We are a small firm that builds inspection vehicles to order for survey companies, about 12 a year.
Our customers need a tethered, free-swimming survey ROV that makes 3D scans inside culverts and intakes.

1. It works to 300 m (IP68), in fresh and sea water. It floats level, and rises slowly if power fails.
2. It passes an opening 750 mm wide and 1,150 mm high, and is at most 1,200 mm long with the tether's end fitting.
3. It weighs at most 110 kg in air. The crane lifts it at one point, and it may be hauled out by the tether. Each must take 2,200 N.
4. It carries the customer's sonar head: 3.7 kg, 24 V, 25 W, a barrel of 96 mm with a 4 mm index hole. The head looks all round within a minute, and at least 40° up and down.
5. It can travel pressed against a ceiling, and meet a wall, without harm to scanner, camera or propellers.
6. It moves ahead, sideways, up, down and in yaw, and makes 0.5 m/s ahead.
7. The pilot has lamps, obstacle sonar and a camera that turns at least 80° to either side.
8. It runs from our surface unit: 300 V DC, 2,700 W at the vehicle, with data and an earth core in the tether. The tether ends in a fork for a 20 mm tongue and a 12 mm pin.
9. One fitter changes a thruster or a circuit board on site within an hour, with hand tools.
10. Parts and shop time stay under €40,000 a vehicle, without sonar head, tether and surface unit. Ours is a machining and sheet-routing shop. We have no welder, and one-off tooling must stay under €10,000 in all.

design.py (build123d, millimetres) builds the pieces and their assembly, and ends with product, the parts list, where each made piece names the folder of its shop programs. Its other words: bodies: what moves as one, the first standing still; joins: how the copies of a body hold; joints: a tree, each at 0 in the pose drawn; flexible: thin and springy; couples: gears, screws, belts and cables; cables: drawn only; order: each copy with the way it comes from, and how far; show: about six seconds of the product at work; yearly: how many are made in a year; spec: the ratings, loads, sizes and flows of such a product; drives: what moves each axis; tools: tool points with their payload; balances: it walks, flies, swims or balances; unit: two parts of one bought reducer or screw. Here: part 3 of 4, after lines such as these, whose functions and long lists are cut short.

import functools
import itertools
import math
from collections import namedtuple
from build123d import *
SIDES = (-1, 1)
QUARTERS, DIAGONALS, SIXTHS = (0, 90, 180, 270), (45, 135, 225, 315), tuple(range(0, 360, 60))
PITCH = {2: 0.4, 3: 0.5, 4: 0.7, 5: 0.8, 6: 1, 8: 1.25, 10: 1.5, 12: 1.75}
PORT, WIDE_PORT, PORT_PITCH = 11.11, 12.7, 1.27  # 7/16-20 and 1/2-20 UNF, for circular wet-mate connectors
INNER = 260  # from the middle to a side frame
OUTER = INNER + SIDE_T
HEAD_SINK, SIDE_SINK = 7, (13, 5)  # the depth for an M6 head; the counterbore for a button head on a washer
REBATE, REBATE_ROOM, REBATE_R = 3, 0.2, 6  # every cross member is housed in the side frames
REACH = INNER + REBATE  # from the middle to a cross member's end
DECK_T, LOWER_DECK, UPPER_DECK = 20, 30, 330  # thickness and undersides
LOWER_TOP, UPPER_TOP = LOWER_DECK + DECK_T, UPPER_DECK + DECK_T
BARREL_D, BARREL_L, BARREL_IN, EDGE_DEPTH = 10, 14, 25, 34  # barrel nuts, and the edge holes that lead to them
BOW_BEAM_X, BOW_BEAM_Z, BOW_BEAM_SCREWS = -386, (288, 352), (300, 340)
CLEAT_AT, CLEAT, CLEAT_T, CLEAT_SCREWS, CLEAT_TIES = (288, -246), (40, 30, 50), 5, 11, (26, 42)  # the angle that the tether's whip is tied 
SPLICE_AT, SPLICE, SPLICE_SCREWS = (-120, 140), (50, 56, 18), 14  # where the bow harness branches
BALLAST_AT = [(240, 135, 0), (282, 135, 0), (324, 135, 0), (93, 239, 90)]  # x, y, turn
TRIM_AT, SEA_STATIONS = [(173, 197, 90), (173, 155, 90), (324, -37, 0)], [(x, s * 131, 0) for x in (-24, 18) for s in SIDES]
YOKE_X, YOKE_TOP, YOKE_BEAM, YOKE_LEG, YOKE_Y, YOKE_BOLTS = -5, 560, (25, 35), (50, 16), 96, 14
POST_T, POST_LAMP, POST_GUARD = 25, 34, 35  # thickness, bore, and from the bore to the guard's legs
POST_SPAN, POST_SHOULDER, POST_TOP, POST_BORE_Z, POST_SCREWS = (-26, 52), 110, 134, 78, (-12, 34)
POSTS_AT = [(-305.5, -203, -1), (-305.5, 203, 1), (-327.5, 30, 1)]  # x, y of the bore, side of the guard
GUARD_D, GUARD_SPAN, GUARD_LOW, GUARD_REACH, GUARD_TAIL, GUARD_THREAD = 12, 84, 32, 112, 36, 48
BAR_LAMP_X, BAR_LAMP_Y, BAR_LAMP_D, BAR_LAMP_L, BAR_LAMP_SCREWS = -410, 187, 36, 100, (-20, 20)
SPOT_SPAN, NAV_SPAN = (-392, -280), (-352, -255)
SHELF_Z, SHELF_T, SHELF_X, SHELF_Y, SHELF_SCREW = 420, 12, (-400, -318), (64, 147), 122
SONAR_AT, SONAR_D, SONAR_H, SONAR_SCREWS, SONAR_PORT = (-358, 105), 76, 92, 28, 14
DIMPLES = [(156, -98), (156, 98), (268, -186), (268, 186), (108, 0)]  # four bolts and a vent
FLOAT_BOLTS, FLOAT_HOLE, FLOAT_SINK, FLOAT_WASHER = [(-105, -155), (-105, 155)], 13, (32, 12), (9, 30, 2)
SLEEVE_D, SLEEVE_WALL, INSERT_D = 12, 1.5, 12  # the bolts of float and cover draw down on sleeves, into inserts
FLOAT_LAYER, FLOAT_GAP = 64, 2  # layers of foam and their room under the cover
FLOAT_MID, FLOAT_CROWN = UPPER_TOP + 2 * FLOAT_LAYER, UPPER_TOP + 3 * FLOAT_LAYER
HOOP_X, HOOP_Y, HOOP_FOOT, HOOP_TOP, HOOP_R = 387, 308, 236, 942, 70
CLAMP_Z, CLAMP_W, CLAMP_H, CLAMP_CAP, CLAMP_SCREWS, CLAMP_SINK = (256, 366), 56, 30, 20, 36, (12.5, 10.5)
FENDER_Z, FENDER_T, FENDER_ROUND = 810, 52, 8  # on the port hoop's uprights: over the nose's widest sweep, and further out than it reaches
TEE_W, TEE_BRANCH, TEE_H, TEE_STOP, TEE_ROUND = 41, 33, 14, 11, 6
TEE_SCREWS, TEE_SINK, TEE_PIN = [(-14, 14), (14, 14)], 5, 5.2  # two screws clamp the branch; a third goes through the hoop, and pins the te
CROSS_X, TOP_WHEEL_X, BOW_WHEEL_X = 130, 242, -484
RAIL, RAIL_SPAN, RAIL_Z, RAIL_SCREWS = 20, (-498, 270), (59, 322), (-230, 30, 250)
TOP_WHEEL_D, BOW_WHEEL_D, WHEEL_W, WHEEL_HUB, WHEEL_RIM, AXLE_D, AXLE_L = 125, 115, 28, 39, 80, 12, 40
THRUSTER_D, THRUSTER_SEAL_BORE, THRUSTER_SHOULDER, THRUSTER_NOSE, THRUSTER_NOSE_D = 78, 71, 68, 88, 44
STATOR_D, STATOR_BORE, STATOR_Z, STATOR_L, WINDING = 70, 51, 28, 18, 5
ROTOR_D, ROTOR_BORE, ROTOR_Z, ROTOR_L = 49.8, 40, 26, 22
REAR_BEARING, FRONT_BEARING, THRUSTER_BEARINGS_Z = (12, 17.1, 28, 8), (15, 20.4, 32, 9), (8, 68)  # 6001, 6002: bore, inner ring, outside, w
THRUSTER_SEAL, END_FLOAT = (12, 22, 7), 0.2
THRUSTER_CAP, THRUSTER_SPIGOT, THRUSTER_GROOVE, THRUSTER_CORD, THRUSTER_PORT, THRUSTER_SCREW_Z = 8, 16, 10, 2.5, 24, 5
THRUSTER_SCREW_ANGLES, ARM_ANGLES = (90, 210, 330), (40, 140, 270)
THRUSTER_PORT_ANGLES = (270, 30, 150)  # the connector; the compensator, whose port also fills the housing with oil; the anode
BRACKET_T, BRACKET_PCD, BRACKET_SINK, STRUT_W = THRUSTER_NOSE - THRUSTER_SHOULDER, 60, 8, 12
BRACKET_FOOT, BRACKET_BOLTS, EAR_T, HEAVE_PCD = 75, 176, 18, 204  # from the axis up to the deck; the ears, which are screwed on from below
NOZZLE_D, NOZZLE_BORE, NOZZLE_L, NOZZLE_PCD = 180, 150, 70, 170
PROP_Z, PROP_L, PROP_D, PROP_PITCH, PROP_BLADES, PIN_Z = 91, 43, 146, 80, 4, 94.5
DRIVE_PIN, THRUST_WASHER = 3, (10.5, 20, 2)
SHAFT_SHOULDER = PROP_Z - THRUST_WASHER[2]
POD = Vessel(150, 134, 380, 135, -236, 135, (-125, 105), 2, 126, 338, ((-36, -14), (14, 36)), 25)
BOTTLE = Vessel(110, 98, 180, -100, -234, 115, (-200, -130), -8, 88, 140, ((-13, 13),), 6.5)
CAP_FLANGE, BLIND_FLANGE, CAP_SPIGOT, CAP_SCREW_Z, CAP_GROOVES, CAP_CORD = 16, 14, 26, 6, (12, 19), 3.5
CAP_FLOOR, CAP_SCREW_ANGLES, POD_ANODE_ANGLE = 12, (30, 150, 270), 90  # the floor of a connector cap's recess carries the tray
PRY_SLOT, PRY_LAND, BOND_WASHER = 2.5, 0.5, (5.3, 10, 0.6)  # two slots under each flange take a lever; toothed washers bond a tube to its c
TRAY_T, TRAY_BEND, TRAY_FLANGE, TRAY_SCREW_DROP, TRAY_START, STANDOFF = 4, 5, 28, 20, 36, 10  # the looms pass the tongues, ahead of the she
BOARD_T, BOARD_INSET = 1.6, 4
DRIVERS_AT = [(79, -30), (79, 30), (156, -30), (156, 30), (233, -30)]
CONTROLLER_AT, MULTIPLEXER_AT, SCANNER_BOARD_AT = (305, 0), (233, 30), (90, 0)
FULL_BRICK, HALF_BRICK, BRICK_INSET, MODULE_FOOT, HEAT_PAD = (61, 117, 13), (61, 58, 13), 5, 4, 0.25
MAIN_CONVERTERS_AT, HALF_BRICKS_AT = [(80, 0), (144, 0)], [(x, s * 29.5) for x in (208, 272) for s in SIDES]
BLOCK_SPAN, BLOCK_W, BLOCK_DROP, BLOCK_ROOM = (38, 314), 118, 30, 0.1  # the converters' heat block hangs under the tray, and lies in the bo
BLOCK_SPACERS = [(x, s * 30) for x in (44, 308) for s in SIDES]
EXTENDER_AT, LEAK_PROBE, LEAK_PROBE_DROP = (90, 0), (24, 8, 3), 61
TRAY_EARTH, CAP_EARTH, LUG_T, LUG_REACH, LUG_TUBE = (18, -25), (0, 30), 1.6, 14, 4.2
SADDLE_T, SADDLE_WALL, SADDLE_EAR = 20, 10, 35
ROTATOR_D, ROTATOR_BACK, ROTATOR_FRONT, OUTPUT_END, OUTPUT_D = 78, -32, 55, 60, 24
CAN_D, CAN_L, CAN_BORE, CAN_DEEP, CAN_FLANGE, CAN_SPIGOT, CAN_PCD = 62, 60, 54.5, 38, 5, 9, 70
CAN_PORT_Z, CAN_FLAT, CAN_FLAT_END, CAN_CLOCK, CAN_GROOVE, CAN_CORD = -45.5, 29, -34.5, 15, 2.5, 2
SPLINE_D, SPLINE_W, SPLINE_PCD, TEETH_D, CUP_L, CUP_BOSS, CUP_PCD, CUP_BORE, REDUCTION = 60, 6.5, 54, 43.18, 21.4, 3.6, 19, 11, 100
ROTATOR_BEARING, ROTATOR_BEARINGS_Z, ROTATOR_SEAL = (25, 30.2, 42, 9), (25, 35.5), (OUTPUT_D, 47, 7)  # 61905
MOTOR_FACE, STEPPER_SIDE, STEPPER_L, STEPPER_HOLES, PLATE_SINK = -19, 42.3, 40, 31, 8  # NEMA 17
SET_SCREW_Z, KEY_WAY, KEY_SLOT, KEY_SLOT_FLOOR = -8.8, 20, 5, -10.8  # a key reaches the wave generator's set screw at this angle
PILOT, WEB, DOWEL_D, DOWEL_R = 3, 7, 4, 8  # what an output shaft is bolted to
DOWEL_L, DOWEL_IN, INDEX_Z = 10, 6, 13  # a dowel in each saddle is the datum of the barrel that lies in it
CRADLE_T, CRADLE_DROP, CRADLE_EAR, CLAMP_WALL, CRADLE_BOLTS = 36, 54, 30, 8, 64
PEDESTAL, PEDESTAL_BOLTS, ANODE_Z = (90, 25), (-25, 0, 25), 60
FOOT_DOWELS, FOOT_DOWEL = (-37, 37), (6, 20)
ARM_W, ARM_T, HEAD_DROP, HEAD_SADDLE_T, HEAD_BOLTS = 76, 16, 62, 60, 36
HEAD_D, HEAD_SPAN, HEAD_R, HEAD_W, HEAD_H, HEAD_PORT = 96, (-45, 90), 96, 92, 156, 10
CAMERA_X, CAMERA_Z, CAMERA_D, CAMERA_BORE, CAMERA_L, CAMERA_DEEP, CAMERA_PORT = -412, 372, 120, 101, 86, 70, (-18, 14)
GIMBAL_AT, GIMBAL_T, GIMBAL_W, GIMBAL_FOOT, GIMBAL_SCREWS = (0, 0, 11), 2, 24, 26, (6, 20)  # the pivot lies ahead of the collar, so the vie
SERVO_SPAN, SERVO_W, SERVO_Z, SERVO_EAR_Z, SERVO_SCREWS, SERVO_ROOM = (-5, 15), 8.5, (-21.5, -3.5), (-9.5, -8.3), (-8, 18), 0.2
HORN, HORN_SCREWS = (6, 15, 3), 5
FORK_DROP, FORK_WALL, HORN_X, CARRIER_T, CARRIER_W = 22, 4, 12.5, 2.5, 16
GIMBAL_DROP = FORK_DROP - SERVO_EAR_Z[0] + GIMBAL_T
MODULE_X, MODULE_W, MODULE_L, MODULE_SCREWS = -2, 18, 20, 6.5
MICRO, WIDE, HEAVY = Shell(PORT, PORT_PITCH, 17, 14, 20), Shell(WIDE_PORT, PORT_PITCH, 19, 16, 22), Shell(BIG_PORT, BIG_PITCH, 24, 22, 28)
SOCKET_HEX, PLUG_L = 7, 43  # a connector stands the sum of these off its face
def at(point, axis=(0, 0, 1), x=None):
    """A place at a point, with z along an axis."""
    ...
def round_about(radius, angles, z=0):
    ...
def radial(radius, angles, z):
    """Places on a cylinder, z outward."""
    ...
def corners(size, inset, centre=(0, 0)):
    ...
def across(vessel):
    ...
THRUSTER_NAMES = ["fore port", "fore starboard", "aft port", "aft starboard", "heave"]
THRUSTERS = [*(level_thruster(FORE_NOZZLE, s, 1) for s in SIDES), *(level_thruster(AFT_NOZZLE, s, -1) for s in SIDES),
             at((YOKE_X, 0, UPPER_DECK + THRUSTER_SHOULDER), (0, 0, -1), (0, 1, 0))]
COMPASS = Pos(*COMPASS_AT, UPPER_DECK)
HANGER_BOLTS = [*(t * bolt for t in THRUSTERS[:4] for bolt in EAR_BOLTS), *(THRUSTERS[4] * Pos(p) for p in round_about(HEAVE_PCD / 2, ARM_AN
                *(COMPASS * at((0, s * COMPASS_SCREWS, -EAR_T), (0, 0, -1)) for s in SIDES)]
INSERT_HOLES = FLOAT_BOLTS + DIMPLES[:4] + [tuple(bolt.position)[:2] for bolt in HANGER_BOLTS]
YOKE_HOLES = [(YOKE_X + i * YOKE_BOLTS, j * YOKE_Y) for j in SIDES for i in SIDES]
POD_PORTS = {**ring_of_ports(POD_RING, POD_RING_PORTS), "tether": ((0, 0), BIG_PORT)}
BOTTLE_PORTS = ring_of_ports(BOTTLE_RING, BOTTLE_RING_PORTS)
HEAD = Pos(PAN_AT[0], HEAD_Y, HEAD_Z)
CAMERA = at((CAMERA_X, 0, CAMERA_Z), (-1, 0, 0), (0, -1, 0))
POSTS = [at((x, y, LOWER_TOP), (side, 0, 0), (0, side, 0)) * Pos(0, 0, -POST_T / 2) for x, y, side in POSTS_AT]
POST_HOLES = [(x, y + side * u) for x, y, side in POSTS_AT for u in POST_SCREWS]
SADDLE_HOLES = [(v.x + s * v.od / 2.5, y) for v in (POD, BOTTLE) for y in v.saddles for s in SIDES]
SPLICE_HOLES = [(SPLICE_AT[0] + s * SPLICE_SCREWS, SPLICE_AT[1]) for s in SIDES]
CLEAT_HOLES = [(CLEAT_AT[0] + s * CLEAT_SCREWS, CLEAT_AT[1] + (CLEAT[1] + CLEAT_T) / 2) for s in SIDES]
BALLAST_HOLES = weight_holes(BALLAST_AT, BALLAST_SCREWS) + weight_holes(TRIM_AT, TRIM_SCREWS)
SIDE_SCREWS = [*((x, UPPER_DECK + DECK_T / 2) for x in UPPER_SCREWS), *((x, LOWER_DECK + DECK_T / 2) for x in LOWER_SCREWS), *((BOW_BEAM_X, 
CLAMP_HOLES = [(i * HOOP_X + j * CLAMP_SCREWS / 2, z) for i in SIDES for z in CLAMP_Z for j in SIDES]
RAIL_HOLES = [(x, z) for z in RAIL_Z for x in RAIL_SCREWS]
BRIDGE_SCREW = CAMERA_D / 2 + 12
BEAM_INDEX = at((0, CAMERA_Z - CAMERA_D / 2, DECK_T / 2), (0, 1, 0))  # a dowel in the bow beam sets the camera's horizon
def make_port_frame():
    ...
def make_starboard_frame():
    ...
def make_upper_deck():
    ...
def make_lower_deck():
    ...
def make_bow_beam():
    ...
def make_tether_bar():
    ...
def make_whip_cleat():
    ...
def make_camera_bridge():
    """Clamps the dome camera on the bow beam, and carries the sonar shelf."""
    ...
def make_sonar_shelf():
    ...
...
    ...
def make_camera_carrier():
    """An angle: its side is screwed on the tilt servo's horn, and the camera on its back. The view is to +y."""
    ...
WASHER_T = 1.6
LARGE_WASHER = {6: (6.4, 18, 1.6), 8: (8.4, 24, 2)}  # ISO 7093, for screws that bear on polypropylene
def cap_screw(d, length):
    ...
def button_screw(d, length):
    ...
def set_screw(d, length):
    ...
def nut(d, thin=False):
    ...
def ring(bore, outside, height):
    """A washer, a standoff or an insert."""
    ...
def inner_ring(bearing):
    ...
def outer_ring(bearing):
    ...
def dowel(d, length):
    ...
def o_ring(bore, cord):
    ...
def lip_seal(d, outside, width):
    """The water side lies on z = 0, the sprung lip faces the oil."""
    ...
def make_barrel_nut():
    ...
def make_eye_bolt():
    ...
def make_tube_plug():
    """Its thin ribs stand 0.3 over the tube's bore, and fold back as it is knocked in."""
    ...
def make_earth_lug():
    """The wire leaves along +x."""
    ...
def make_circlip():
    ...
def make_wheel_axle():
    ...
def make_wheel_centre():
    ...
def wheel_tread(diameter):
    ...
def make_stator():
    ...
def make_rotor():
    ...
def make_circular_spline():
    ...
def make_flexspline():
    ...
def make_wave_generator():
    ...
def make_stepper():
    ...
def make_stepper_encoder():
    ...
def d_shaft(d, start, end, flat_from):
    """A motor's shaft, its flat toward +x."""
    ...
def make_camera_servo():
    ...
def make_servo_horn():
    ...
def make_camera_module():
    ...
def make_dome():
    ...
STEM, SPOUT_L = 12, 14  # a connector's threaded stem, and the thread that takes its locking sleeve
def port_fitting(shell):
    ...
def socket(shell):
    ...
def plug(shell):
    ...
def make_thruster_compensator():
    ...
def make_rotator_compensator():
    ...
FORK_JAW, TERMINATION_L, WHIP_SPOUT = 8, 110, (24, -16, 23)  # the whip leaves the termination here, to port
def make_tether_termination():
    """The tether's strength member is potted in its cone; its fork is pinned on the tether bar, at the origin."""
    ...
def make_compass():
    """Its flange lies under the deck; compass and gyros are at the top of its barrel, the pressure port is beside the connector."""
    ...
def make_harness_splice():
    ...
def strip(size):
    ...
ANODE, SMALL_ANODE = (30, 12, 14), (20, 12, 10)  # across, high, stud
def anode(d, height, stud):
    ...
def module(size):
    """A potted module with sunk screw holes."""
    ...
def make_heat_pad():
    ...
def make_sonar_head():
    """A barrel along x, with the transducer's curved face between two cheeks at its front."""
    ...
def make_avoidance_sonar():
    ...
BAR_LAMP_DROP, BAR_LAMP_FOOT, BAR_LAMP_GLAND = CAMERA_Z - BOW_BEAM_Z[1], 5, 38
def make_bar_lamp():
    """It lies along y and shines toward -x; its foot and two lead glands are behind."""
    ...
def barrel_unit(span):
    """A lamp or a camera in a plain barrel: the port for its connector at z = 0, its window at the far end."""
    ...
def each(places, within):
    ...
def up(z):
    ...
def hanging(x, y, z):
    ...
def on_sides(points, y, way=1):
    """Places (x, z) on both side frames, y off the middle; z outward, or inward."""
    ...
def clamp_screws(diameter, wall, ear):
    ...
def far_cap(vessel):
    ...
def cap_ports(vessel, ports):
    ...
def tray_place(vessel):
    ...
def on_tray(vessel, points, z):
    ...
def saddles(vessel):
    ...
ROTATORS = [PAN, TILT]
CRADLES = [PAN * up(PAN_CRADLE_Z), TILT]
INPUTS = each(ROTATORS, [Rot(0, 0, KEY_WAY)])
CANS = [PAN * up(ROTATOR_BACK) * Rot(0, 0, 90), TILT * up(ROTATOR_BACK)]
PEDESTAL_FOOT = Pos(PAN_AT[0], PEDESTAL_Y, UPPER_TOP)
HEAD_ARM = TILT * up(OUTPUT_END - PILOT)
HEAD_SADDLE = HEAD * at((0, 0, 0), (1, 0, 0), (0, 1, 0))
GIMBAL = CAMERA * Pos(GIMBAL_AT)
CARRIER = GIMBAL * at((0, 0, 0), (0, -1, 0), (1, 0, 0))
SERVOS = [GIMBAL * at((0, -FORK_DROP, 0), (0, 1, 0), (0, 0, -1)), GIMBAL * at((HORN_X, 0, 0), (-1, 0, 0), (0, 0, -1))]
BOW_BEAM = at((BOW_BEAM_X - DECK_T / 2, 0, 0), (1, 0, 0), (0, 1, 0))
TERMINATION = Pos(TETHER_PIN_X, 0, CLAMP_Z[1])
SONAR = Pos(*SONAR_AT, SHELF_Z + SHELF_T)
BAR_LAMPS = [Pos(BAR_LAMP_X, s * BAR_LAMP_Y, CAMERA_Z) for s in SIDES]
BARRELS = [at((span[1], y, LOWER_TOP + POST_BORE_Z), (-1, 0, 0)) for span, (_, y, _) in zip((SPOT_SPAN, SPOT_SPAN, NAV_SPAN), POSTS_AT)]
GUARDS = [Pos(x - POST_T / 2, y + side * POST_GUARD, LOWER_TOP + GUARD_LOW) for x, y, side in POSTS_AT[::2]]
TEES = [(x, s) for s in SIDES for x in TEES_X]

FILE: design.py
TEE_UPPERS = [at((x, s * HOOP_Y, HOOP_TOP), (0, 0, -1), (s, 0, 0)) for x, s in TEES]
TOP_AXLES = [(s * TOP_WHEEL_X, HOOP_TOP) for s in SIDES]
AXLES = on_sides(TOP_AXLES, HOOP_Y - TEE_BRANCH, -1) + on_sides([(BOW_WHEEL_X, z) for z in RAIL_Z], OUTER, -1)
WHEELS = each(AXLES, [up(AXLE_L / 2)])
CLAMPS = [(s * HOOP_X, z) for s in SIDES for z in CLAMP_Z]
CLAMP_NUTS = CLAMP_HOLES[:-2]  # the last clamp's screws go into the tether bar
FENDERS = on_sides([(s * HOOP_X, FENDER_Z) for s in SIDES], HOOP_Y, -1)[:2]  # to port only
FENDER_SCREWS = each(FENDERS, [(s * CLAMP_SCREWS / 2, 0, CLAMP_CAP - CLAMP_SINK[1]) for s in SIDES])
THRUSTER_PORTS = [hanging(*p) for p in round_about(THRUSTER_PORT, THRUSTER_PORT_ANGLES, -THRUSTER_CAP)]
HEAT_BLOCK = tray_place(POD) * up(-BLOCK_DROP)
HALF_BRICKS = each([HEAT_BLOCK], HALF_BRICKS_AT)
EXTENDER = tray_place(BOTTLE) * at(EXTENDER_AT, (0, 0, -1), (1, 0, 0))
EARTH_LUGS = [*on_tray(POD, [TRAY_EARTH], TRAY_T), far_cap(POD) * Pos(*CAP_EARTH, CAP_FLOOR) * Rot(0, 0, 180)]
POD_SOCKETS, BOTTLE_SOCKETS = cap_ports(POD, POD_PORTS), cap_ports(BOTTLE, BOTTLE_PORTS)
SOCKETS = {
    "Thruster": each(THRUSTERS, THRUSTER_PORTS[:1]),
    "Pod": [POD_SOCKETS[name] for name in THRUSTER_NAMES],
    "Tether": [POD_SOCKETS["tether"]],
    "Harness": [POD_SOCKETS["harness"]],
    "Feed": [POD_SOCKETS["bottle"], BOTTLE_SOCKETS["pod"]],
    "Camera": [POD_SOCKETS["camera"], CAMERA * hanging(*CAMERA_PORT, -CAMERA_L)],
    "Bottle": [BOTTLE_SOCKETS["pan"], BOTTLE_SOCKETS["tilt"]],
    "Rotator": each(CANS, [CAN_PORT]),
    "Head": [BOTTLE_SOCKETS["head"], HEAD * at((HEAD_SPAN[1], 0, HEAD_PORT), (1, 0, 0))],
    "Bow": [SONAR * hanging(SONAR_PORT, 0, 0), *each(BARRELS, [hanging(0, 0, 0)])],
    "Compass": [COMPASS * hanging(0, 0, -EAR_T)],
}
VESSEL_CAPS = {"Pod": [across(POD), far_cap(POD)], "Bottle": [across(BOTTLE), far_cap(BOTTLE)]}
CAP_RINGS = [up(z + round(1.33 * CAP_CORD, 1) / 2) for z in CAP_GROOVES]
POD_SCREWS, BOTTLE_SCREWS = (each(VESSEL_CAPS[name], radial(v.od / 2, CAP_SCREW_ANGLES, CAP_SCREW_Z)) for name, v in (("Pod", POD), ("Bottle", BOTTLE)))

PLACES = {
    "Port frame": [at((0, -INNER, 0), (0, -1, 0), (1, 0, 0))],
    "Starboard frame": [at((0, INNER, 0), (0, -1, 0), (1, 0, 0))],
    "Lower deck": [up(LOWER_DECK)],
    "Upper deck": [up(UPPER_DECK)],
    "Bow beam": [BOW_BEAM],
    "Barrel nut": [at((x, s * (REACH - BARREL_IN), z), (1, 0, 0) if x == BOW_BEAM_X else (0, 0, 1), (0, 1, 0)) for s in SIDES for x, z in SIDE_SCREWS],
    "Frame washer": on_sides(SIDE_SCREWS, OUTER - SIDE_SINK[1]),
    "Frame screw": on_sides(SIDE_SCREWS, OUTER - SIDE_SINK[1] + WASHER_T),
    "Ballast bar": [Pos(x, y, LOWER_DECK) * Rot(0, 0, turn) for x, y, turn in BALLAST_AT],
    "Trim weight": [Pos(x, y, LOWER_DECK) * Rot(0, 0, turn) for x, y, turn in TRIM_AT],
    "Ballast washer": [Pos(x, y, LOWER_TOP) for x, y in BALLAST_HOLES],
    "Ballast screw": [Pos(x, y, LOWER_TOP + LARGE_WASHER[8][2]) for x, y in BALLAST_HOLES],
    "Lifting yoke": [Pos(YOKE_X, 0, YOKE_TOP)],
    "Yoke leg": [Pos(YOKE_X, s * YOKE_Y, UPPER_TOP) for s in SIDES],
    "Yoke screw": [Pos(YOKE_X, s * YOKE_Y, YOKE_TOP) for s in SIDES],
    "Deck washer": [hanging(x, y, UPPER_DECK) for x, y in YOKE_HOLES],
    "Yoke bolt": [hanging(x, y, UPPER_DECK - LARGE_WASHER[8][2]) for x, y in YOKE_HOLES],
    "Lifting eye bolt": [Pos(YOKE_X, 0, YOKE_TOP)],
    "Tether bar": [Pos(HOOP_X, 0, CLAMP_Z[1])],
    "Tether termination": [TERMINATION],
    "Tether pin": [TERMINATION * up(DECK_T / 2 + FORK_JAW)],
    "Tether nut": [TERMINATION * hanging(0, 0, -DECK_T / 2 - FORK_JAW)],
    "Whip cleat": [Pos(*CLEAT_AT, LOWER_TOP)],
    "Cleat screw": [hanging(x, y, LOWER_DECK - WASHER_T) for x, y in CLEAT_HOLES],
    "Harness splice": [Pos(*SPLICE_AT, LOWER_TOP)],
    "Compass": [COMPASS],
    "Keel washer": [hanging(x, y, LOWER_DECK) for x, y in POST_HOLES + SADDLE_HOLES + SPLICE_HOLES + CLEAT_HOLES],

    "Bow post": POSTS,
    "Post screw": [hanging(x, y, LOWER_DECK - WASHER_T) for x, y in POST_HOLES],
    "Post set screw": [Pos(x, y, LOWER_TOP + POST_BORE_Z + POST_LAMP / 2 + 12) for x, y, _ in POSTS_AT],
    "Spot lamp": BARRELS[:2],
    "Navigation camera": BARRELS[2:],
    "Guard loop": GUARDS,
    "Guard nut": each(GUARDS, [at((x, 0, z), (way, 0, 0)) for x, way in ((0, -1), (POST_T, 1)) for z in (0, GUARD_SPAN)]),
    "Bar lamp": BAR_LAMPS,
    "Lamp screw": each(BAR_LAMPS, [(BOW_BEAM_X - BAR_LAMP_X, u, BAR_LAMP_FOOT - BAR_LAMP_DROP) for u in BAR_LAMP_SCREWS]),
    "Camera bridge": [up(CAMERA_Z) * BOW_BEAM],
    "Bridge screw": [Pos(BOW_BEAM_X, -BRIDGE_SCREW, CAMERA_Z + SADDLE_EAR)],
    "Long bridge screw": [Pos(BOW_BEAM_X, BRIDGE_SCREW, SHELF_Z + SHELF_T - HEAD_SINK)],
    "Sonar shelf": [up(SHELF_Z)],
    "Shelf screw": [Pos(BOW_BEAM_X, SHELF_SCREW, SHELF_Z + SHELF_T - HEAD_SINK)],
    "Avoidance sonar": [SONAR],
    "Sonar screw": each([SONAR], [hanging(0, s * SONAR_SCREWS, -SHELF_T) for s in SIDES]),

    "Float base": [up(UPPER_TOP), up(UPPER_TOP + FLOAT_LAYER)],
    "Float middle": [up(FLOAT_MID)],
    "Float crown": [up(FLOAT_CROWN)],
    "Deck insert": [Pos(x, y, UPPER_DECK) for x, y in INSERT_HOLES],
    "Long sleeve": [Pos(x, y, UPPER_TOP) for x, y, _ in WASHER_SEATS[:4]],
    "Short sleeve": [Pos(x, y, UPPER_TOP) for x, y, _ in WASHER_SEATS[4:]],
    "Float washer": [Pos(seat) for seat in WASHER_SEATS],
    "Float bolt": [Pos(x, y, z + FLOAT_WASHER[2]) for x, y, z in WASHER_SEATS[:2]],
    "Cover": [up(0)],
    "Cover washer": [Pos(x, y, dimple_floor(x)) for x, y in DIMPLES[:4]],
    "Cover bolt": [Pos(x, y, dimple_floor(x) + WASHER_T) for x, y in DIMPLES[:2]],
    "Short cover bolt": [Pos(x, y, dimple_floor(x) + WASHER_T) for x, y in DIMPLES[2:4]],

    "Rail": on_sides([(0, z) for z in RAIL_Z], OUTER, -1),
    "Rail washer": on_sides(RAIL_HOLES, INNER, -1),
    "Rail screw": on_sides(RAIL_HOLES, INNER - WASHER_T, -1),
    "Hoop": [Pos(0, s * HOOP_Y, HOOP_FOOT) for s in SIDES],
    "Hoop plug": [hanging(i * HOOP_X, s * HOOP_Y, HOOP_FOOT) for s in SIDES for i in SIDES],
    "Hoop clamp base": on_sides(CLAMPS, HOOP_Y),
    "Hoop clamp cap": on_sides(CLAMPS, HOOP_Y, -1) + each(FENDERS, [Rot(180, 0, 0)]),
    "Port fender": FENDERS,
    "Fender screw": each(FENDER_SCREWS, [up(WASHER_T)]),
    "Hoop cap washer": on_sides(CLAMP_HOLES, HOOP_Y + CLAMP_CAP - CLAMP_SINK[1]) + FENDER_SCREWS,
    "Hoop clamp screw": on_sides(CLAMP_HOLES, HOOP_Y + CLAMP_CAP - CLAMP_SINK[1] + WASHER_T),
    "Hoop clamp washer": on_sides(CLAMP_NUTS, INNER, -1),
    "Hoop clamp nut": on_sides(CLAMP_NUTS, INNER - WASHER_T, -1),
    "Cross tube": [at((s * CROSS_X, 0, HOOP_TOP), (0, 1, 0)) for s in SIDES],
    "Tee lower": [at((x, s * HOOP_Y, HOOP_TOP), (0, 0, 1), (-s, 0, 0)) for x, s in TEES],
    "Tee upper": TEE_UPPERS,
    "Tee screw": each(TEE_UPPERS, [hanging(x, y, TEE_SINK - TEE_H) for x, y in TEE_SCREWS]),
    "Tee pin": each(TEE_UPPERS, [hanging(0, 0, -TEE_H)]),
    "Tee nut": each(TEE_UPPERS, [up(TEE_H)]),
    "Axle stub": on_sides(TOP_AXLES, HOOP_Y - TEE_BRANCH),
    "Wheel axle": AXLES,
    "Top wheel centre": WHEELS[:4],
    "Top wheel tread": WHEELS[:4],
    "Bow wheel centre": WHEELS[4:],
    "Bow wheel tread": WHEELS[4:],

    "Thruster housing": THRUSTERS,
    "Thruster stator": each(THRUSTERS, [up(STATOR_Z)]),
    "Thruster rotor": each(THRUSTERS, [up(ROTOR_Z)]),
    "Rotor hub": THRUSTERS,
    "Thruster shaft": THRUSTERS,
    "Thruster inner ring": each(THRUSTERS, [up(THRUSTER_BEARINGS_Z[0])]),
    "Thruster outer ring": each(THRUSTERS, [up(THRUSTER_BEARINGS_Z[0])]),
    "Front inner ring": each(THRUSTERS, [up(THRUSTER_BEARINGS_Z[1])]),
    "Front outer ring": each(THRUSTERS, [up(THRUSTER_BEARINGS_Z[1])]),
    "Thruster seal": each(THRUSTERS, [hanging(0, 0, THRUSTER_NOSE)]),
    "Thruster cap": THRUSTERS,
    "Thruster O-ring": each(THRUSTERS, [up(THRUSTER_GROOVE + round(1.33 * THRUSTER_CORD, 1) / 2)]),
    "Thruster cap screw": each(THRUSTERS, radial(THRUSTER_D / 2, THRUSTER_SCREW_ANGLES, THRUSTER_SCREW_Z)),
    "Thruster compensator": each(THRUSTERS, THRUSTER_PORTS[1:2]),
    "Thruster anode": each(THRUSTERS, THRUSTER_PORTS[2:]),
    "Thruster bracket": each(THRUSTERS[:4], [up(THRUSTER_SHOULDER)]),
    "Heave bracket": each(THRUSTERS[4:], [up(THRUSTER_SHOULDER)]),
    "Bracket screw": each(THRUSTERS, round_about(BRACKET_PCD / 2, THRUSTER_SCREW_ANGLES, THRUSTER_NOSE - BRACKET_SINK)),
    "Nozzle": each(THRUSTERS, [up(THRUSTER_NOSE)]),
    "Nozzle screw": each(THRUSTERS, [hanging(*p) for p in round_about(NOZZLE_PCD / 2, ARM_ANGLES, THRUSTER_SHOULDER)]),
    "Thrust washer": each(THRUSTERS, [up(SHAFT_SHOULDER)]),
    "Drive pin": each(THRUSTERS, [at((-10, 0, PIN_Z), (1, 0, 0))]),
    "Left propeller": each(THRUSTERS[0:4:2], [up(PROP_Z)]),
    "Right propeller": each([*THRUSTERS[1:4:2], THRUSTERS[4]], [up(PROP_Z)]),
    "Propeller washer": each(THRUSTERS, [up(PROP_Z + PROP_L)]),
    "Propeller nut": each(THRUSTERS, [up(PROP_Z + PROP_L + WASHER_T)]),
    "Hanger screw": HANGER_BOLTS,

    "Pod tube": [across(POD)],
    "Pod blind cap": [across(POD)],
    "Pod connector cap": [far_cap(POD)],
    "Pod O-ring": each(VESSEL_CAPS["Pod"], CAP_RINGS),
    "Bond washer": POD_SCREWS + BOTTLE_SCREWS,
    "Pod cap screw": each(POD_SCREWS, [up(BOND_WASHER[2])]),
    "Pod tray": [tray_place(POD)],
    "Heat block": [HEAT_BLOCK],
    "Block spacer": each([HEAT_BLOCK], BLOCK_SPACERS),

    "Block screw": on_tray(POD, BLOCK_SPACERS, TRAY_T),
    "Heat pad": each([HEAT_BLOCK], MAIN_CONVERTERS_AT),
    "Main converter": each([HEAT_BLOCK * up(HEAT_PAD)], MAIN_CONVERTERS_AT),
    "Instrument converter": HALF_BRICKS[:1],
    "Logic converter": HALF_BRICKS[1:2],
    "Input filter": HALF_BRICKS[2:3],
    "Brake clamp": HALF_BRICKS[3:],
    "Converter screw": each([HEAT_BLOCK * up(MODULE_FOOT)], [(x, y, HEAT_PAD) for x, y in FULL_BRICK_HOLES] + HALF_BRICK_HOLES),
    "Leak probe": [tray_place(POD) * at((BLOCK_SPAN[0], 0, -LEAK_PROBE_DROP), (-1, 0, 0), (0, 1, 0))],
    "Earth lug": EARTH_LUGS,
    "Earth screw": each(EARTH_LUGS, [up(LUG_T)]),
    "Pod standoff": on_tray(POD, POD_STANDOFFS, 0),
    "Driver board": on_tray(POD, DRIVERS_AT, STANDOFF),
    "Controller board": on_tray(POD, [CONTROLLER_AT], STANDOFF),
    "Pod board screw": on_tray(POD, POD_STANDOFFS, STANDOFF + BOARD_T),
    "Multiplexer": on_tray(POD, [MULTIPLEXER_AT], TRAY_T),
    "Pod module screw": on_tray(POD, module_holes(HALF_BRICK, MULTIPLEXER_AT), TRAY_T + MODULE_FOOT),
    "Vacuum plug": [POD_SOCKETS["vent"], BOTTLE_SOCKETS["vent"]],
    "Bottle tube": [across(BOTTLE)],
    "Bottle blind cap": [across(BOTTLE)],
    "Bottle connector cap": [far_cap(BOTTLE)],
    "Bottle O-ring": each(VESSEL_CAPS["Bottle"], CAP_RINGS),
    "Bottle cap screw": each(BOTTLE_SCREWS, [up(BOND_WASHER[2])]),
    "Bottle tray": [tray_place(BOTTLE)],
    "Bottle standoff": on_tray(BOTTLE, BOTTLE_STANDOFFS, 0),
    "Scanner board": on_tray(BOTTLE, [SCANNER_BOARD_AT], STANDOFF),
    "Bottle board screw": on_tray(BOTTLE, BOTTLE_STANDOFFS, STANDOFF + BOARD_T),
    "Ethernet extender": [EXTENDER],
    "Bottle module screw": each([EXTENDER * up(MODULE_FOOT)], module_holes(HALF_BRICK)),
    "Tray screw": [tray_place(v) * at((TRAY_T, s * v.tray_screws, -TRAY_SCREW_DROP), (1, 0, 0)) for v in (POD, BOTTLE) for s in SIDES],
    "Anode": [*each([across(POD)], radial(POD.od / 2, [POD_ANODE_ANGLE], CAP_SCREW_Z)), PEDESTAL_FOOT * at((-PEDESTAL[0] / 2, 0, ANODE_Z), (-1, 0, 0))],
    "Bottle anode": [far_cap(BOTTLE) * hanging(0, 0, -CAP_FLANGE)],
    "Pod saddle": saddles(POD),
    "Pod clamp": saddles(POD),
    "Bottle saddle": saddles(BOTTLE),
    "Bottle clamp": saddles(BOTTLE),
    "Saddle screw": [hanging(x, y, LOWER_DECK - WASHER_T) for x, y in SADDLE_HOLES + SPLICE_HOLES],
    "Vessel clamp screw": [p for v in (POD, BOTTLE) for p in each(saddles(v), clamp_screws(v.od, SADDLE_WALL, SADDLE_EAR))],

    "Pedestal": [PEDESTAL_FOOT],
    "Foot dowel": each([PEDESTAL_FOOT], [hanging(x, 0, FOOT_DOWEL[1] / 2) for x in FOOT_DOWELS]),
    "Pedestal washer": each([PEDESTAL_FOOT], [hanging(x, 0, -DECK_T) for x in PEDESTAL_BOLTS]),
    "Pedestal screw": each([PEDESTAL_FOOT], [hanging(x, 0, -DECK_T - LARGE_WASHER[8][2]) for x in PEDESTAL_BOLTS]),
    "Cradle dowel": each(each([PEDESTAL_FOOT], CRADLE_DOWELS), [up(-DOWEL_IN)]),
    "Index dowel": each([*each(CRADLES, [INDEX]), *each([HEAD_ARM], ARM_DOWELS), HEAD_SADDLE * HEAD_INDEX, BOW_BEAM * BEAM_INDEX], [up(-DOWEL_IN)]),
    "Rotator cradle": CRADLES,
    "Cradle screw": each(CRADLES[:1], [at((s * CRADLE_BOLTS / 2, -CRADLE_DROP - PEDESTAL[1], 0), (0, -1, 0)) for s in SIDES]),
    "Rotator clamp": CRADLES,
    "Scanner clamp screw": each(CRADLES, clamp_screws(ROTATOR_D, CLAMP_WALL, CRADLE_EAR)) + each([HEAD_SADDLE], clamp_screws(HEAD_D, CLAMP_WALL, CRADLE_EAR)),
    "Rotator housing": ROTATORS,
    "Bleed screw": each(ROTATORS, [BLEED]),
    "Output shaft": ROTATORS,
    "Rotator inner ring": each(ROTATORS, [up(z) for z in ROTATOR_BEARINGS_Z]),
    "Rotator outer ring": each(ROTATORS, [up(z) for z in ROTATOR_BEARINGS_Z]),
    "Output circlip": each(ROTATORS, [up(ROTATOR_BEARINGS_Z[1] + ROTATOR_BEARING[3])]),
    "Rotator seal": each(ROTATORS, [hanging(0, 0, ROTATOR_FRONT)]),
    "Flexspline": ROTATORS,
    "Flexspline screw": each(ROTATORS, [hanging(*p) for p in round_about(CUP_PCD / 2, SIXTHS, CUP_L - CUP_BOSS)]),
    "Circular spline": ROTATORS,
    "Wave generator": INPUTS,
    "Generator set screw": each(INPUTS, [at((7, 0, SET_SCREW_Z), (1, 0, 0))]),
    "Motor plate": ROTATORS,
    "Motor plate screw": each(ROTATORS, [hanging(*p) for p in round_about(SPLINE_PCD / 2, QUARTERS, MOTOR_FACE)]),
    "Stepper": each(ROTATORS, [up(MOTOR_FACE)]),
    "Stepper encoder": each(ROTATORS, [up(MOTOR_FACE)]),
    "Stepper shaft": each(INPUTS, [up(MOTOR_FACE)]),
    "Stepper screw": each(ROTATORS, [(x, y, -SPLINE_W - PLATE_SINK) for x, y in corners((STEPPER_HOLES, STEPPER_HOLES), 0)]),
    "Motor can": CANS,
    "Can O-ring": each(CANS, [up(CAN_GROOVE + round(1.33 * CAN_CORD, 1) / 2)]),
    "Can screw": each(CANS, [hanging(*p) for p in round_about(CAN_PCD / 2, DIAGONALS, -CAN_FLANGE)]),
    "Rotator compensator": each(CANS, [CAN_OIL_PORT]),
    "Output dowel": each(ROTATORS, round_about(DOWEL_R, (0, 180), OUTPUT_END - DOWEL_IN)),
    "Output screw": each(ROTATORS, [up(OUTPUT_END + WEB)]),
    "Head arm": [HEAD_ARM],
    "Head saddle": [HEAD_SADDLE],
    "Head saddle screw": each([HEAD_SADDLE], [at((0, WEB - HEAD_DROP, s * HEAD_BOLTS / 2), (0, 1, 0)) for s in SIDES]),
    "Head clamp": [HEAD_SADDLE],
    "Sonar head": [HEAD],

    "Camera housing": [CAMERA],
    "Dome O-ring": [CAMERA * up(-DOME_STEP / 2)],
    "Dome": [CAMERA],
    "Dome collar": [CAMERA],
    "Gimbal bracket": [GIMBAL * at((0, -GIMBAL_DROP, 0), (0, 1, 0), (0, 0, 1))],
    "Gimbal screw": each([CAMERA], [(x, y, GIMBAL_T - CAMERA_DEEP) for x, y in GIMBAL_HOLES]),
    "Camera servo": SERVOS,
    "Servo horn": SERVOS,
    "Servo screw": [SERVOS[0] * Pos(x, 0, SERVO_EAR_Z[1]) for x in SERVO_SCREWS] + [SERVOS[1] * hanging(x, 0, SERVO_EAR_Z[0]) for x in SERVO_SCREWS],
    "Horn screw": each(SERVOS, [(0, s * HORN_SCREWS, CARRIER_T) for s in SIDES]),
    "Gimbal fork": [GIMBAL],
    "Camera carrier": [CARRIER],
    "Camera module": [GIMBAL * Pos(MODULE_X, 0, 0)],
    "Module screw": each([GIMBAL], [hanging(MODULE_X + s * MODULE_SCREWS, 0, -MODULE_L / 2 - CARRIER_T) for s in SIDES]),

    **{f"{unit} socket": places for unit, places in SOCKETS.items()},
    **{f"{unit} plug": each(places, [up(SOCKET_HEX)]) for unit, places in SOCKETS.items()},
}


def placed(piece, shape):
    return [place * shape for place in PLACES[piece]]


if __name__ == "__main__":
    assembly = Compound(children=[
        *placed("Port frame", make_port_frame()),  # Port frame
        *placed("Starboard frame", make_starboard_frame()),  # Starboard frame
        *placed("Lower deck", make_lower_deck()),  # Lower deck
        *placed("Upper deck", make_upper_deck()),  # Upper deck
        *placed("Bow beam", make_bow_beam()),  # Bow beam
        *placed("Barrel nut", make_barrel_nut()),  # Barrel nut
        *placed("Frame washer", ring(6.4, 12, WASHER_T)),  # Frame washer
        *placed("Frame screw", button_screw(6, 40)),  # Frame screw
        *placed("Ballast bar", make_ballast_bar()),  # Ballast bar
        *placed("Trim weight", make_trim_weight()),  # Trim weight
        *placed("Ballast washer", ring(*LARGE_WASHER[8])),  # Ballast washer
        *placed("Ballast screw", button_screw(8, 40)),  # Ballast screw
        *placed("Lifting yoke", make_lifting_yoke()),  # Lifting yoke
        *placed("Yoke leg", make_yoke_leg()),  # Yoke leg
        *placed("Yoke screw", cap_screw(8, 50)),  # Yoke screw
        *placed("Yoke bolt", cap_screw(8, 40)),  # Yoke bolt
        *placed("Deck washer", ring(*LARGE_WASHER[8])),  # Deck washer
        *placed("Lifting eye bolt", make_eye_bolt()),  # Lifting eye bolt
        *placed("Tether bar", make_tether_bar()),  # Tether bar
        *placed("Tether termination", make_tether_termination()),  # Tether termination
        *placed("Tether pin", cap_screw(12, 55)),  # Tether pin
        *placed("Tether nut", nut(12)),  # Tether nut
        *placed("Whip cleat", make_whip_cleat()),  # Whip cleat
        *placed("Cleat screw", button_screw(6, 30)),  # Cleat screw
        *placed("Harness splice", make_harness_splice()),  # Harness splice
        *placed("Compass", make_compass()),  # Compass
        *placed("Keel washer", ring(*LARGE_WASHER[6])),  # Keel washer
        *placed("Bow post", make_bow_post()),  # Bow post
        *placed("Post screw", button_screw(6, 35)),  # Post screw
        *placed("Post set screw", set_screw(6, 12)),  # Post set screw
        *placed("Spot lamp", barrel_unit(SPOT_SPAN)),  # Spot lamp
        *placed("Navigation camera", barrel_unit(NAV_SPAN)),  # Navigation camera
        *placed("Guard loop", make_guard_loop()),  # Guard loop
        *placed("Guard nut", nut(12, thin=True)),  # Guard nut
        *placed("Bar lamp", make_bar_lamp()),  # Bar lamp
        *placed("Lamp screw", cap_screw(5, 20)),  # Lamp screw
        *placed("Camera bridge", make_camera_bridge()),  # Camera bridge
        *placed("Bridge screw", cap_screw(6, 50)),  # Bridge screw
        *placed("Long bridge screw", cap_screw(6, 70)),  # Long bridge screw
        *placed("Sonar shelf", make_sonar_shelf()),  # Sonar shelf
        *placed("Shelf screw", cap_screw(6, 20)),  # Shelf screw
        *placed("Avoidance sonar", make_avoidance_sonar()),  # Avoidance sonar
        *placed("Sonar screw", cap_screw(5, 20)),  # Sonar screw
        *placed("Float base", make_float_base()),  # Float base
        *placed("Float middle", make_float_middle()),  # Float middle
        *placed("Float crown", make_float_crown()),  # Float crown
        *placed("Deck insert", ring(8, INSERT_D, DECK_T)),  # Deck insert
        *placed("Long sleeve", make_long_sleeve()),  # Long sleeve
        *placed("Short sleeve", make_short_sleeve()),  # Short sleeve
        *placed("Float washer", ring(*FLOAT_WASHER)),  # Float washer
        *placed("Float bolt", cap_screw(8, 200)),  # Float bolt
        *placed("Cover", make_cover()),  # Cover
        *placed("Cover washer", ring(8.4, 16, WASHER_T)),  # Cover washer
        *placed("Cover bolt", cap_screw(8, 200)),  # Cover bolt
        *placed("Short cover bolt", cap_screw(8, 170)),  # Short cover bolt
        *placed("Rail", make_rail()),  # Rail
        *placed("Rail washer", ring(6.4, 12, WASHER_T)),  # Rail washer
        *placed("Rail screw", button_screw(6, 25)),  # Rail screw
        *placed("Hoop", make_hoop()),  # Hoop
        *placed("Hoop plug", make_tube_plug()),  # Hoop plug
        *placed("Hoop clamp base", make_hoop_clamp_base()),  # Hoop clamp base
        *placed("Hoop clamp cap", make_hoop_clamp_cap()),  # Hoop clamp cap
        *placed("Port fender", make_port_fender()),  # Port fender
        *placed("Fender screw", cap_screw(6, 25)),  # Fender screw
        *placed("Hoop cap washer", ring(6.4, 12, WASHER_T)),  # Hoop cap washer
        *placed("Hoop clamp screw", cap_screw(6, 70)),  # Hoop clamp screw
        *placed("Hoop clamp washer", ring(*LARGE_WASHER[6])),  # Hoop clamp washer
        *placed("Hoop clamp nut", nut(6)),  # Hoop clamp nut
        *placed("Cross tube", make_cross_tube()),  # Cross tube
        *placed("Tee lower", make_tee_lower()),  # Tee lower
        *placed("Tee upper", make_tee_upper()),  # Tee upper
        *placed("Tee screw", cap_screw(5, 20)),  # Tee screw
        *placed("Tee pin", button_screw(5, 35)),  # Tee pin
        *placed("Tee nut", nut(5)),  # Tee nut
        *placed("Axle stub", make_axle_stub()),  # Axle stub
        *placed("Wheel axle", make_wheel_axle()),  # Wheel axle
        *placed("Top wheel centre", make_wheel_centre()),  # Top wheel centre
        *placed("Top wheel tread", wheel_tread(TOP_WHEEL_D)),  # Top wheel tread
        *placed("Bow wheel centre", make_wheel_centre()),  # Bow wheel centre
        *placed("Bow wheel tread", wheel_tread(BOW_WHEEL_D)),  # Bow wheel tread
        *placed("Thruster housing", make_thruster_housing()),  # Thruster housing
        *placed("Thruster stator", make_stator()),  # Thruster stator
        *placed("Thruster rotor", make_rotor()),  # Thruster rotor
        *placed("Rotor hub", make_rotor_hub()),  # Rotor hub
        *placed("Thruster shaft", make_thruster_shaft()),  # Thruster shaft
        *placed("Thruster inner ring", inner_ring(REAR_BEARING)),  # Thruster inner ring
        *placed("Thruster outer ring", outer_ring(REAR_BEARING)),  # Thruster outer ring
        *placed("Front inner ring", inner_ring(FRONT_BEARING)),  # Front inner ring
        *placed("Front outer ring", outer_ring(FRONT_BEARING)),  # Front outer ring
        *placed("Thruster seal", lip_seal(*THRUSTER_SEAL)),  # Thruster seal
        *placed("Thruster cap", make_thruster_cap()),  # Thruster cap
        *placed("Thruster O-ring", o_ring(67, 2.5)),  # Thruster O-ring
        *placed("Thruster cap screw", button_screw(4, 10)),  # Thruster cap screw
        *placed("Thruster compensator", make_thruster_compensator()),  # Thruster compensator
        *placed("Thruster anode", anode(*SMALL_ANODE)),  # Thruster anode
        *placed("Thruster bracket", make_thruster_bracket()),  # Thruster bracket
        *placed("Heave bracket", make_heave_bracket()),  # Heave bracket
        *placed("Bracket screw", cap_screw(5, 20)),  # Bracket screw
        *placed("Nozzle", make_nozzle()),  # Nozzle
        *placed("Nozzle screw", cap_screw(4, 30)),  # Nozzle screw
        *placed("Thrust washer", ring(*THRUST_WASHER)),  # Thrust washer
        *placed("Drive pin", dowel(DRIVE_PIN, 20)),  # Drive pin
        *placed("Left propeller", make_left_propeller()),  # Left propeller
        *placed("Right propeller", make_right_propeller()),  # Right propeller
        *placed("Propeller washer", ring(8.4, 16, WASHER_T)),  # Propeller washer
        *placed("Propeller nut", nut(8)),  # Propeller nut
        *placed("Hanger screw", cap_screw(8, 35)),  # Hanger screw
        *placed("Pod tube", make_pod_tube()),  # Pod tube
        *placed("Pod blind cap", make_pod_blind_cap()),  # Pod blind cap
        *placed("Pod connector cap", make_pod_connector_cap()),  # Pod connector cap
        *placed("Pod O-ring", o_ring(130, 3.5)),  # Pod O-ring
        *placed("Bond washer", ring(*BOND_WASHER)),  # Bond washer
        *placed("Pod cap screw", button_screw(5, 14)),  # Pod cap screw
        *placed("Pod tray", make_pod_tray()),  # Pod tray
        *placed("Heat block", make_heat_block()),  # Heat block
        *placed("Block spacer", ring(4.3, 8, BLOCK_DROP)),  # Block spacer
        *placed("Block screw", cap_screw(4, 45)),  # Block screw
        *placed("Heat pad", make_heat_pad()),  # Heat pad
        *placed("Earth lug", make_earth_lug()),  # Earth lug
        *placed("Earth screw", cap_screw(4, 8)),  # Earth screw
        *placed("Pod standoff", ring(3, 4.2, STANDOFF)),  # Pod standoff
        *placed("Driver board", make_driver_board()),  # Driver board
        *placed("Controller board", make_controller_board()),  # Controller board
        *placed("Pod board screw", button_screw(3, 6)),  # Pod board screw
        *placed("Main converter", module(FULL_BRICK)),  # Main converter
        *placed("Instrument converter", module(HALF_BRICK)),  # Instrument converter
        *placed("Logic converter", module(HALF_BRICK)),  # Logic converter
        *placed("Input filter", module(HALF_BRICK)),  # Input filter
        *placed("Brake clamp", module(HALF_BRICK)),  # Brake clamp
        *placed("Converter screw", cap_screw(3, 10)),  # Converter screw
        *placed("Multiplexer", module(HALF_BRICK)),  # Multiplexer
        *placed("Pod module screw", cap_screw(3, 8)),  # Pod module screw
        *placed("Leak probe", strip(LEAK_PROBE)),  # Leak probe
        *placed("Vacuum plug", port_fitting(MICRO)),  # Vacuum plug
        *placed("Bottle tube", make_bottle_tube()),  # Bottle tube
        *placed("Bottle blind cap", make_bottle_blind_cap()),  # Bottle blind cap
        *placed("Bottle connector cap", make_bottle_connector_cap()),  # Bottle connector cap
        *placed("Bottle O-ring", o_ring(94, 3.5)),  # Bottle O-ring
        *placed("Bottle cap screw", button_screw(5, 14)),  # Bottle cap screw
        *placed("Bottle tray", make_bottle_tray()),  # Bottle tray
        *placed("Bottle standoff", ring(3, 4.2, STANDOFF)),  # Bottle standoff
        *placed("Scanner board", make_scanner_board()),  # Scanner board
        *placed("Bottle board screw", button_screw(3, 6)),  # Bottle board screw
        *placed("Ethernet extender", module(HALF_BRICK)),  # Ethernet extender
        *placed("Bottle module screw", cap_screw(3, 8)),  # Bottle module screw
        *placed("Tray screw", cap_screw(5, 12)),  # Tray screw
        *placed("Anode", anode(*ANODE)),  # Anode
        *placed("Bottle anode", anode(*SMALL_ANODE)),  # Bottle anode
        *placed("Pod saddle", make_pod_saddle()),  # Pod saddle
        *placed("Pod clamp", make_pod_clamp()),  # Pod clamp
        *placed("Bottle saddle", make_bottle_saddle()),  # Bottle saddle
        *placed("Bottle clamp", make_bottle_clamp()),  # Bottle clamp
        *placed("Saddle screw", button_screw(6, 35)),  # Saddle screw
        *placed("Vessel clamp screw", cap_screw(6, 50)),  # Vessel clamp screw
        *placed("Pedestal", make_pedestal()),  # Pedestal
        *placed("Foot dowel", dowel(*FOOT_DOWEL)),  # Foot dowel
        *placed("Pedestal washer", ring(*LARGE_WASHER[8])),  # Pedestal washer
        *placed("Pedestal screw", button_screw(8, 35)),  # Pedestal screw
        *placed("Cradle dowel", dowel(DOWEL_D, 12)),  # Cradle dowel
        *placed("Index dowel", dowel(DOWEL_D, DOWEL_L)),  # Index dowel
        *placed("Rotator cradle", make_rotator_cradle()),  # Rotator cradle
        *placed("Cradle screw", button_screw(6, 35)),  # Cradle screw
        *placed("Rotator clamp", make_rotator_clamp()),  # Rotator clamp
        *placed("Scanner clamp screw", cap_screw(6, 40)),  # Scanner clamp screw
        *placed("Rotator housing", make_rotator_housing()),  # Rotator housing
        *placed("Bleed screw", button_screw(4, 8)),  # Bleed screw
        *placed("Output shaft", make_output_shaft()),  # Output shaft
        *placed("Rotator inner ring", inner_ring(ROTATOR_BEARING)),  # Rotator inner ring
        *placed("Rotator outer ring", outer_ring(ROTATOR_BEARING)),  # Rotator outer ring
        *placed("Output circlip", make_circlip()),  # Output circlip
        *placed("Rotator seal", lip_seal(*ROTATOR_SEAL)),  # Rotator seal
        *placed("Flexspline", make_flexspline()),  # Flexspline
        *placed("Flexspline screw", cap_screw(3, 10)),  # Flexspline screw
        *placed("Circular spline", make_circular_spline()),  # Circular spline
        *placed("Wave generator", make_wave_generator()),  # Wave generator
        *placed("Generator set screw", set_screw(3, 5)),  # Generator set screw
        *placed("Motor plate", make_motor_plate()),  # Motor plate
        *placed("Motor plate screw", cap_screw(3, 25)),  # Motor plate screw
        *placed("Stepper", make_stepper()),  # Stepper
        *placed("Stepper encoder", make_stepper_encoder()),  # Stepper encoder
        *placed("Stepper shaft", d_shaft(5, -7, 24, 7)),  # Stepper shaft
        *placed("Stepper screw", cap_screw(3, 8)),  # Stepper screw
        *placed("Motor can", make_motor_can()),  # Motor can
        *placed("Can O-ring", o_ring(58.5, 2)),  # Can O-ring
        *placed("Can screw", cap_screw(3, 12)),  # Can screw
        *placed("Rotator compensator", make_rotator_compensator()),  # Rotator compensator
        *placed("Output dowel", dowel(DOWEL_D, DOWEL_L)),  # Output dowel
        *placed("Output screw", button_screw(8, 20)),  # Output screw
        *placed("Head arm", make_head_arm()),  # Head arm
        *placed("Head saddle", make_head_saddle()),  # Head saddle
        *placed("Head saddle screw", cap_screw(6, 20)),  # Head saddle screw
        *placed("Head clamp", make_head_clamp()),  # Head clamp
        *placed("Sonar head", make_sonar_head()),  # Sonar head
        *placed("Camera housing", make_camera_housing()),  # Camera housing
        *placed("Dome O-ring", o_ring(112, 2.5)),  # Dome O-ring
        *placed("Dome", make_dome()),  # Dome
        *placed("Dome collar", make_dome_collar()),  # Dome collar
        *placed("Gimbal bracket", make_gimbal_bracket()),  # Gimbal bracket
        *placed("Gimbal screw", cap_screw(3, 8)),  # Gimbal screw
        *placed("Camera servo", make_camera_servo()),  # Camera servo
        *placed("Servo horn", make_servo_horn()),  # Servo horn
        *placed("Servo screw", cap_screw(2, 5)),  # Servo screw
        *placed("Horn screw", cap_screw(2, 5)),  # Horn screw
        *placed("Gimbal fork", make_gimbal_fork()),  # Gimbal fork
        *placed("Camera carrier", make_camera_carrier()),  # Camera carrier
        *placed("Camera module", make_camera_module()),  # Camera module
        *placed("Module screw", cap_screw(2, 5)),  # Module screw
        *placed("Thruster socket", socket(WIDE)),  # Thruster socket
        *placed("Thruster plug", plug(WIDE)),  # Thruster plug
        *placed("Pod socket", socket(WIDE)),  # Pod socket
        *placed("Pod plug", plug(WIDE)),  # Pod plug
        *placed("Tether socket", socket(HEAVY)),  # Tether socket
        *placed("Tether plug", plug(HEAVY)),  # Tether plug
        *placed("Harness socket", socket(WIDE)),  # Harness socket
        *placed("Harness plug", plug(WIDE)),  # Harness plug
        *placed("Feed socket", socket(WIDE)),  # Feed socket
        *placed("Feed plug", plug(WIDE)),  # Feed plug
        *placed("Camera socket", socket(MICRO)),  # Camera socket
        *placed("Camera plug", plug(MICRO)),  # Camera plug
        *placed("Bottle socket", socket(MICRO)),  # Bottle socket
        *placed("Bottle plug", plug(MICRO)),  # Bottle plug
        *placed("Rotator socket", socket(MICRO)),  # Rotator socket
        *placed("Rotator plug", plug(MICRO)),  # Rotator plug
        *placed("Head socket", socket(MICRO)),  # Head socket
        *placed("Head plug", plug(MICRO)),  # Head plug
        *placed("Bow socket", socket(MICRO)),  # Bow socket
        *placed("Bow plug", plug(MICRO)),  # Bow plug
        *placed("Compass socket", socket(MICRO)),  # Compass socket
        *placed("Compass plug", plug(MICRO)),  # Compass plug
    ])


# ---------------------------------------------------------------- the product

ALUMINIUM, TUBE_ALLOY, SHEET, CAST_ALLOY = "aluminium 6061-T6", "aluminium 6063-T6", "aluminium 5052-H32", "aluminium A356"
STAINLESS, ACETAL = "stainless steel 316", "acetal (POM)"
BLACK, GREY, YELLOW = "#18181a anodised aluminium", "#8d9094 anodised aluminium", "#e6be1e plastic"
TOP_WHEEL, BOW_WHEEL = (f"solid guide wheel {d} x {WHEEL_W}, bore {AXLE_D}, plain bearing, rubber, 70 kg" for d in (TOP_WHEEL_D, BOW_WHEEL_D))
MOTOR = "potted frameless brushless motor, stack 70 x 18, 48 V 8.2 A, 1.25 N m at 2400 rpm, with Hall sensors"
REDUCER = "strain wave reducer, size 17 cup set, with an Oldham coupling in its hub, bored 5, 100 to 1, 24 N m"
OUTPUT_BEARING = "deep groove ball bearing 61905, 25 x 42 x 9"
STEPPER = "NEMA stepper motor 17, 42 x 40, D shaft 5, 0.42 N m, with multi-turn absolute encoder"
SERVO = "sub-micro servo 20 x 8.5, metal gears, 5 V, 0.16 N m, 180 deg, with absolute position sensor"


def made(piece, material, finish, **more):
    return {"folder": piece.lower().replace(" ", "_"), "material": material, "finish": finish, **more}


def standard(name):
    """Stainless A4."""  # a screw without a lock nut has a locking patch, which is not drawn
    return {"bought": name, "material": STAINLESS, "finish": "stainless steel"}


def high_tensile(name):
    """Class 12.9, as the reducer's friction joints need; these lie in oil."""
    return {"bought": name, "material": "alloy steel 42CrMo4", "finish": "blackened steel"}


def unit(name, material, finish, grams, *threads):
    return {"bought": name, "material": material, "finish": finish, "grams": grams, **({"threads": list(threads)} if threads else {})}


def thread(male, d, start, end, pitch=None):
    return {"male": male, "d": d, "pitch": pitch or PITCH.get(d, PORT_PITCH), "from": start, "to": end}


def stem(shell):
    return thread(True, shell.port, (0, 0, -STEM), (0, 0, 0), shell.pitch)


def connectors(kinds, shell, contacts, sleeve="#c8281e plastic"):
    bulk = (shell.sleeve / MICRO.sleeve) ** 2
    fixed = unit(f"wet-mate circular bulkhead connector {contacts}, with face seal", STAINLESS, "stainless steel", round(32 * bulk),
                 stem(shell), thread(True, shell.spout, (0, 0, SOCKET_HEX), (0, 0, SOCKET_HEX + SPOUT_L), 1.5))
    free = unit(f"keyed wet-mate cable plug with locking sleeve, for the connector {contacts}", ACETAL, sleeve, round(16 * bulk), thread(False, shell.spout, (0, 0, 0), (0, 0, SPOUT_L), 1.5))
    return {f"{kind} {half}": entry for kind in kinds for half, entry in (("socket", fixed), ("plug", free))}


def zinc(d, height, stud):
    return unit(f"zinc button anode {d} x {height}, M6 stud", "zinc", "zinc", round(0.0056 * d ** 2 * height), thread(True, 6, (0, 0, -stud), (0, 0, 0)))


LARGE_WASHERS = {d: unit(f"large washer ISO 7093 M{d}, stainless A4", STAINLESS, "stainless steel", grams) for d, grams in ((6, 2.8), (8, 6.3))}
PORT_IN = thread(False, PORT, (0, 0, 0), (0, 0, STEM + 1))


def names(*pieces, share=(0, 1)):
    """The copies of these pieces; share (k, n) takes those of the k-th of n equal units."""
    k, n = share
    return [f"{piece}-{i + 1}" for piece in pieces for i in range(k * len(PLACES[piece]) // n, (k + 1) * len(PLACES[piece]) // n)]


def place_of(copy):
    piece, _, number = copy.rpartition("-")
    return PLACES[piece][int(number) - 1]


def point(place, local=(0, 0, 0)):
    return [round(v, 3) for v in (place * Pos(local)).position]


def way(place, local=(0, 0, 1)):
    return [round(v, 5) + 0.0 for v in (place * Pos(local)).position - place.position]


def put(copies, travel, local=(0, 0, 1)):
    """Steps that bring copies from a direction in their own coordinates; those that come the same way share a step."""
    steps = {}
    for copy in copies:
        steps.setdefault(tuple(way(place_of(copy), local)), []).append(copy)
    return [{"put": group, "from": list(direction), "travel": travel} for direction, group in steps.items()]


def bring(copies, travel, direction):
    return [{"put": list(copies), "from": list(direction), "travel": travel}]


def group(name, first, *steps):
    return [{"group": name, "steps": [{"put": first}, *(step for more in steps for step in more)]}]


BACK, ABOVE, BELOW, AHEAD, ASTERN, TO_PORT, TO_STARBOARD = (0, 0, -1), (0, 0, 1), (0, 0, -1), (-1, 0, 0), (1, 0, 0), (0, -1, 0), (0, 1, 0)
PROPELLERS = ["Left propeller-1", "Right propeller-1", "Left propeller-2", "Right propeller-2", "Right propeller-3"]


def thruster_steps(k):
    own, axis, back, name = functools.partial(names, share=(k, 5)), way(THRUSTERS[k]), way(THRUSTERS[k], BACK), THRUSTER_NAMES[k]
    rear, front, hanger = own("Thruster inner ring", "Thruster outer ring"), own("Front inner ring", "Front outer ring"), names("Thruster bracket", "Heave bracket")[k]
    return [
        *group(f"{name} rotor", own("Thruster shaft"), put(own("Rotor hub"), 50, BACK), put(own("Thruster rotor"), 50, BACK), put(rear, 12, BACK), put(front, 80)),
        *group(f"{name} cap", own("Thruster cap"), put(own("Thruster O-ring"), 10), put(own("Thruster socket", "Thruster anode"), 15)),
        *group(f"{name} thruster", own("Thruster housing"), put(own("Thruster stator"), 55, BACK), bring([f"@{name} rotor"], 150, back), put(own("Thruster seal"), 70, BACK),
               bring([f"@{name} cap"], 20, back), put(own("Thruster cap screw"), 12), put([hanger], 80), put(own("Bracket screw"), 30),
               put(own("Thrust washer"), 62), put(own("Drive pin"), 20), bring([PROPELLERS[k]], 60, axis), put(own("Propeller washer"), 15), put(own("Propeller nut"), 15),
               put(own("Nozzle"), 70), put(own("Nozzle screw"), 32), put(own("Thruster compensator"), 15), put(own("Thruster plug"), 16)),
    ]


def rotator_steps(k, name):
    own, axis, back = functools.partial(names, share=(k, 2)), way(ROTATORS[k]), way(ROTATORS[k], BACK)
    inner, outer = zip(own("Rotator inner ring"), own("Rotator outer ring"))
    return [
        *group(f"{name} output", own("Output shaft"), bring(inner, 40, axis), put(own("Output dowel"), 10)),
        *group(f"{name} motor", own("Stepper", "Stepper encoder", "Stepper shaft"), put(own("Motor plate"), 30), put(own("Stepper screw"), 20),
               put(own("Wave generator"), 20), put(own("Generator set screw"), 28)),
        *group(f"{name} can", own("Motor can"), put(own("Can O-ring"), 10), put(own("Rotator socket"), 15)),
        *group(f"{name} rotator", own("Rotator housing"), bring([f"@{name} output"], 100, back), bring(outer, 30, axis), put(own("Output circlip"), 22), put(own("Rotator seal"), 20, BACK),
               put(own("Flexspline"), 60, BACK), put(own("Flexspline screw"), 65), put(own("Circular spline"), 35, BACK), bring([f"@{name} motor"], 45, back),
               put(own("Motor plate screw"), 65), bring([f"@{name} can"], 50, back), put(own("Can screw"), 60), put(own("Rotator compensator", "Bleed screw"), 12), put(own("Rotator plug"), 16)),
    ]


def vessel_steps(name, vessel, k, sockets, cap_work, tray_work):
    """The chassis is built and wired on the connector cap, in the open; then the tube goes over it."""
    blind, near = (functools.partial(names, share=(i, 2)) for i in range(2))
    plugs = [copy.replace("socket", "plug") for copy in sockets]
    return [
        *group(f"{name} tray", names(f"{name} tray"), put(names(f"{name} standoff"), 12, BACK)),
        *group(f"{name} blind cap", names(f"{name} blind cap"), put(blind(f"{name} O-ring"), 20)),
        *group(name, names(f"{name} connector cap"), put(near(f"{name} O-ring"), 20), put(sockets + names("Vacuum plug", share=(k, 2)), 15), *cap_work,
               bring([f"@{name} tray"], 20, TO_PORT), put(names("Tray screw", share=(k, 2)), 15), *tray_work,
               bring(names(f"{name} tube"), vessel.length, TO_PORT), bring([f"@{name} blind cap"], 30, TO_PORT),
               put(names("Bond washer", share=(k, 2)), 5), put(names(f"{name} cap screw"), 18), put([("Anode-1", "Bottle anode-1")[k]], 16), put(plugs, 16)),
    ]


def member(name, piece, stations, *steps):
    """A cross member with its barrel nuts."""
    nuts = [copy for copy, (x, z) in zip(names("Barrel nut"), SIDE_SCREWS * 2) if stations(x, z)]
    return group(name, names(piece), put(nuts, 22), *steps)


def into_rebate(name, travel, direction):
    return {"put": [name], "path": [[0, REBATE + 2, 0], [travel * v for v in direction]]}

def behind_clamps(piece):
    """Washers or nuts that come in from bow and stern, along the side frames' inner faces."""
    corner = {copy: [math.copysign(1, v) for v in point(place_of(copy))[:2]] for copy in names(piece)}
    return [{"put": [copy for copy in corner if corner[copy] == [i, j]], "path": [[0, -12 * j, 0], [200 * i, 0, 0]]} for i in SIDES for j in SIDES]


def side_steps(k, name):
    own = functools.partial(names, share=(k, 2))
    return group(name, names(name.capitalize()), put(own("Rail"), 10, BACK), put(own("Rail washer"), 5), put(own("Rail screw"), 28))


BLOCK_MODULES = ("Main converter", "Instrument converter", "Logic converter", "Input filter", "Brake clamp")
WHEEL_PARTS = [names(f"{row} wheel centre", f"{row} wheel tread", share=(k, 4)) for row in ("Top", "Bow") for k in range(4)]
PAN_DOWEL, TILT_DOWEL, *ARM_DOWEL_PAIR, HEAD_DOWEL, CAMERA_DOWEL = names("Index dowel")
ORDER = [
    *(step for k in range(5) for step in thruster_steps(k)),
    *rotator_steps(0, "pan"), *rotator_steps(1, "tilt"),
    *group("converters", names("Heat block"), put(names("Heat pad"), 5), put(names(*BLOCK_MODULES, "Leak probe"), 10), put(names("Converter screw"), 22), put(names("Block spacer"), 20)),
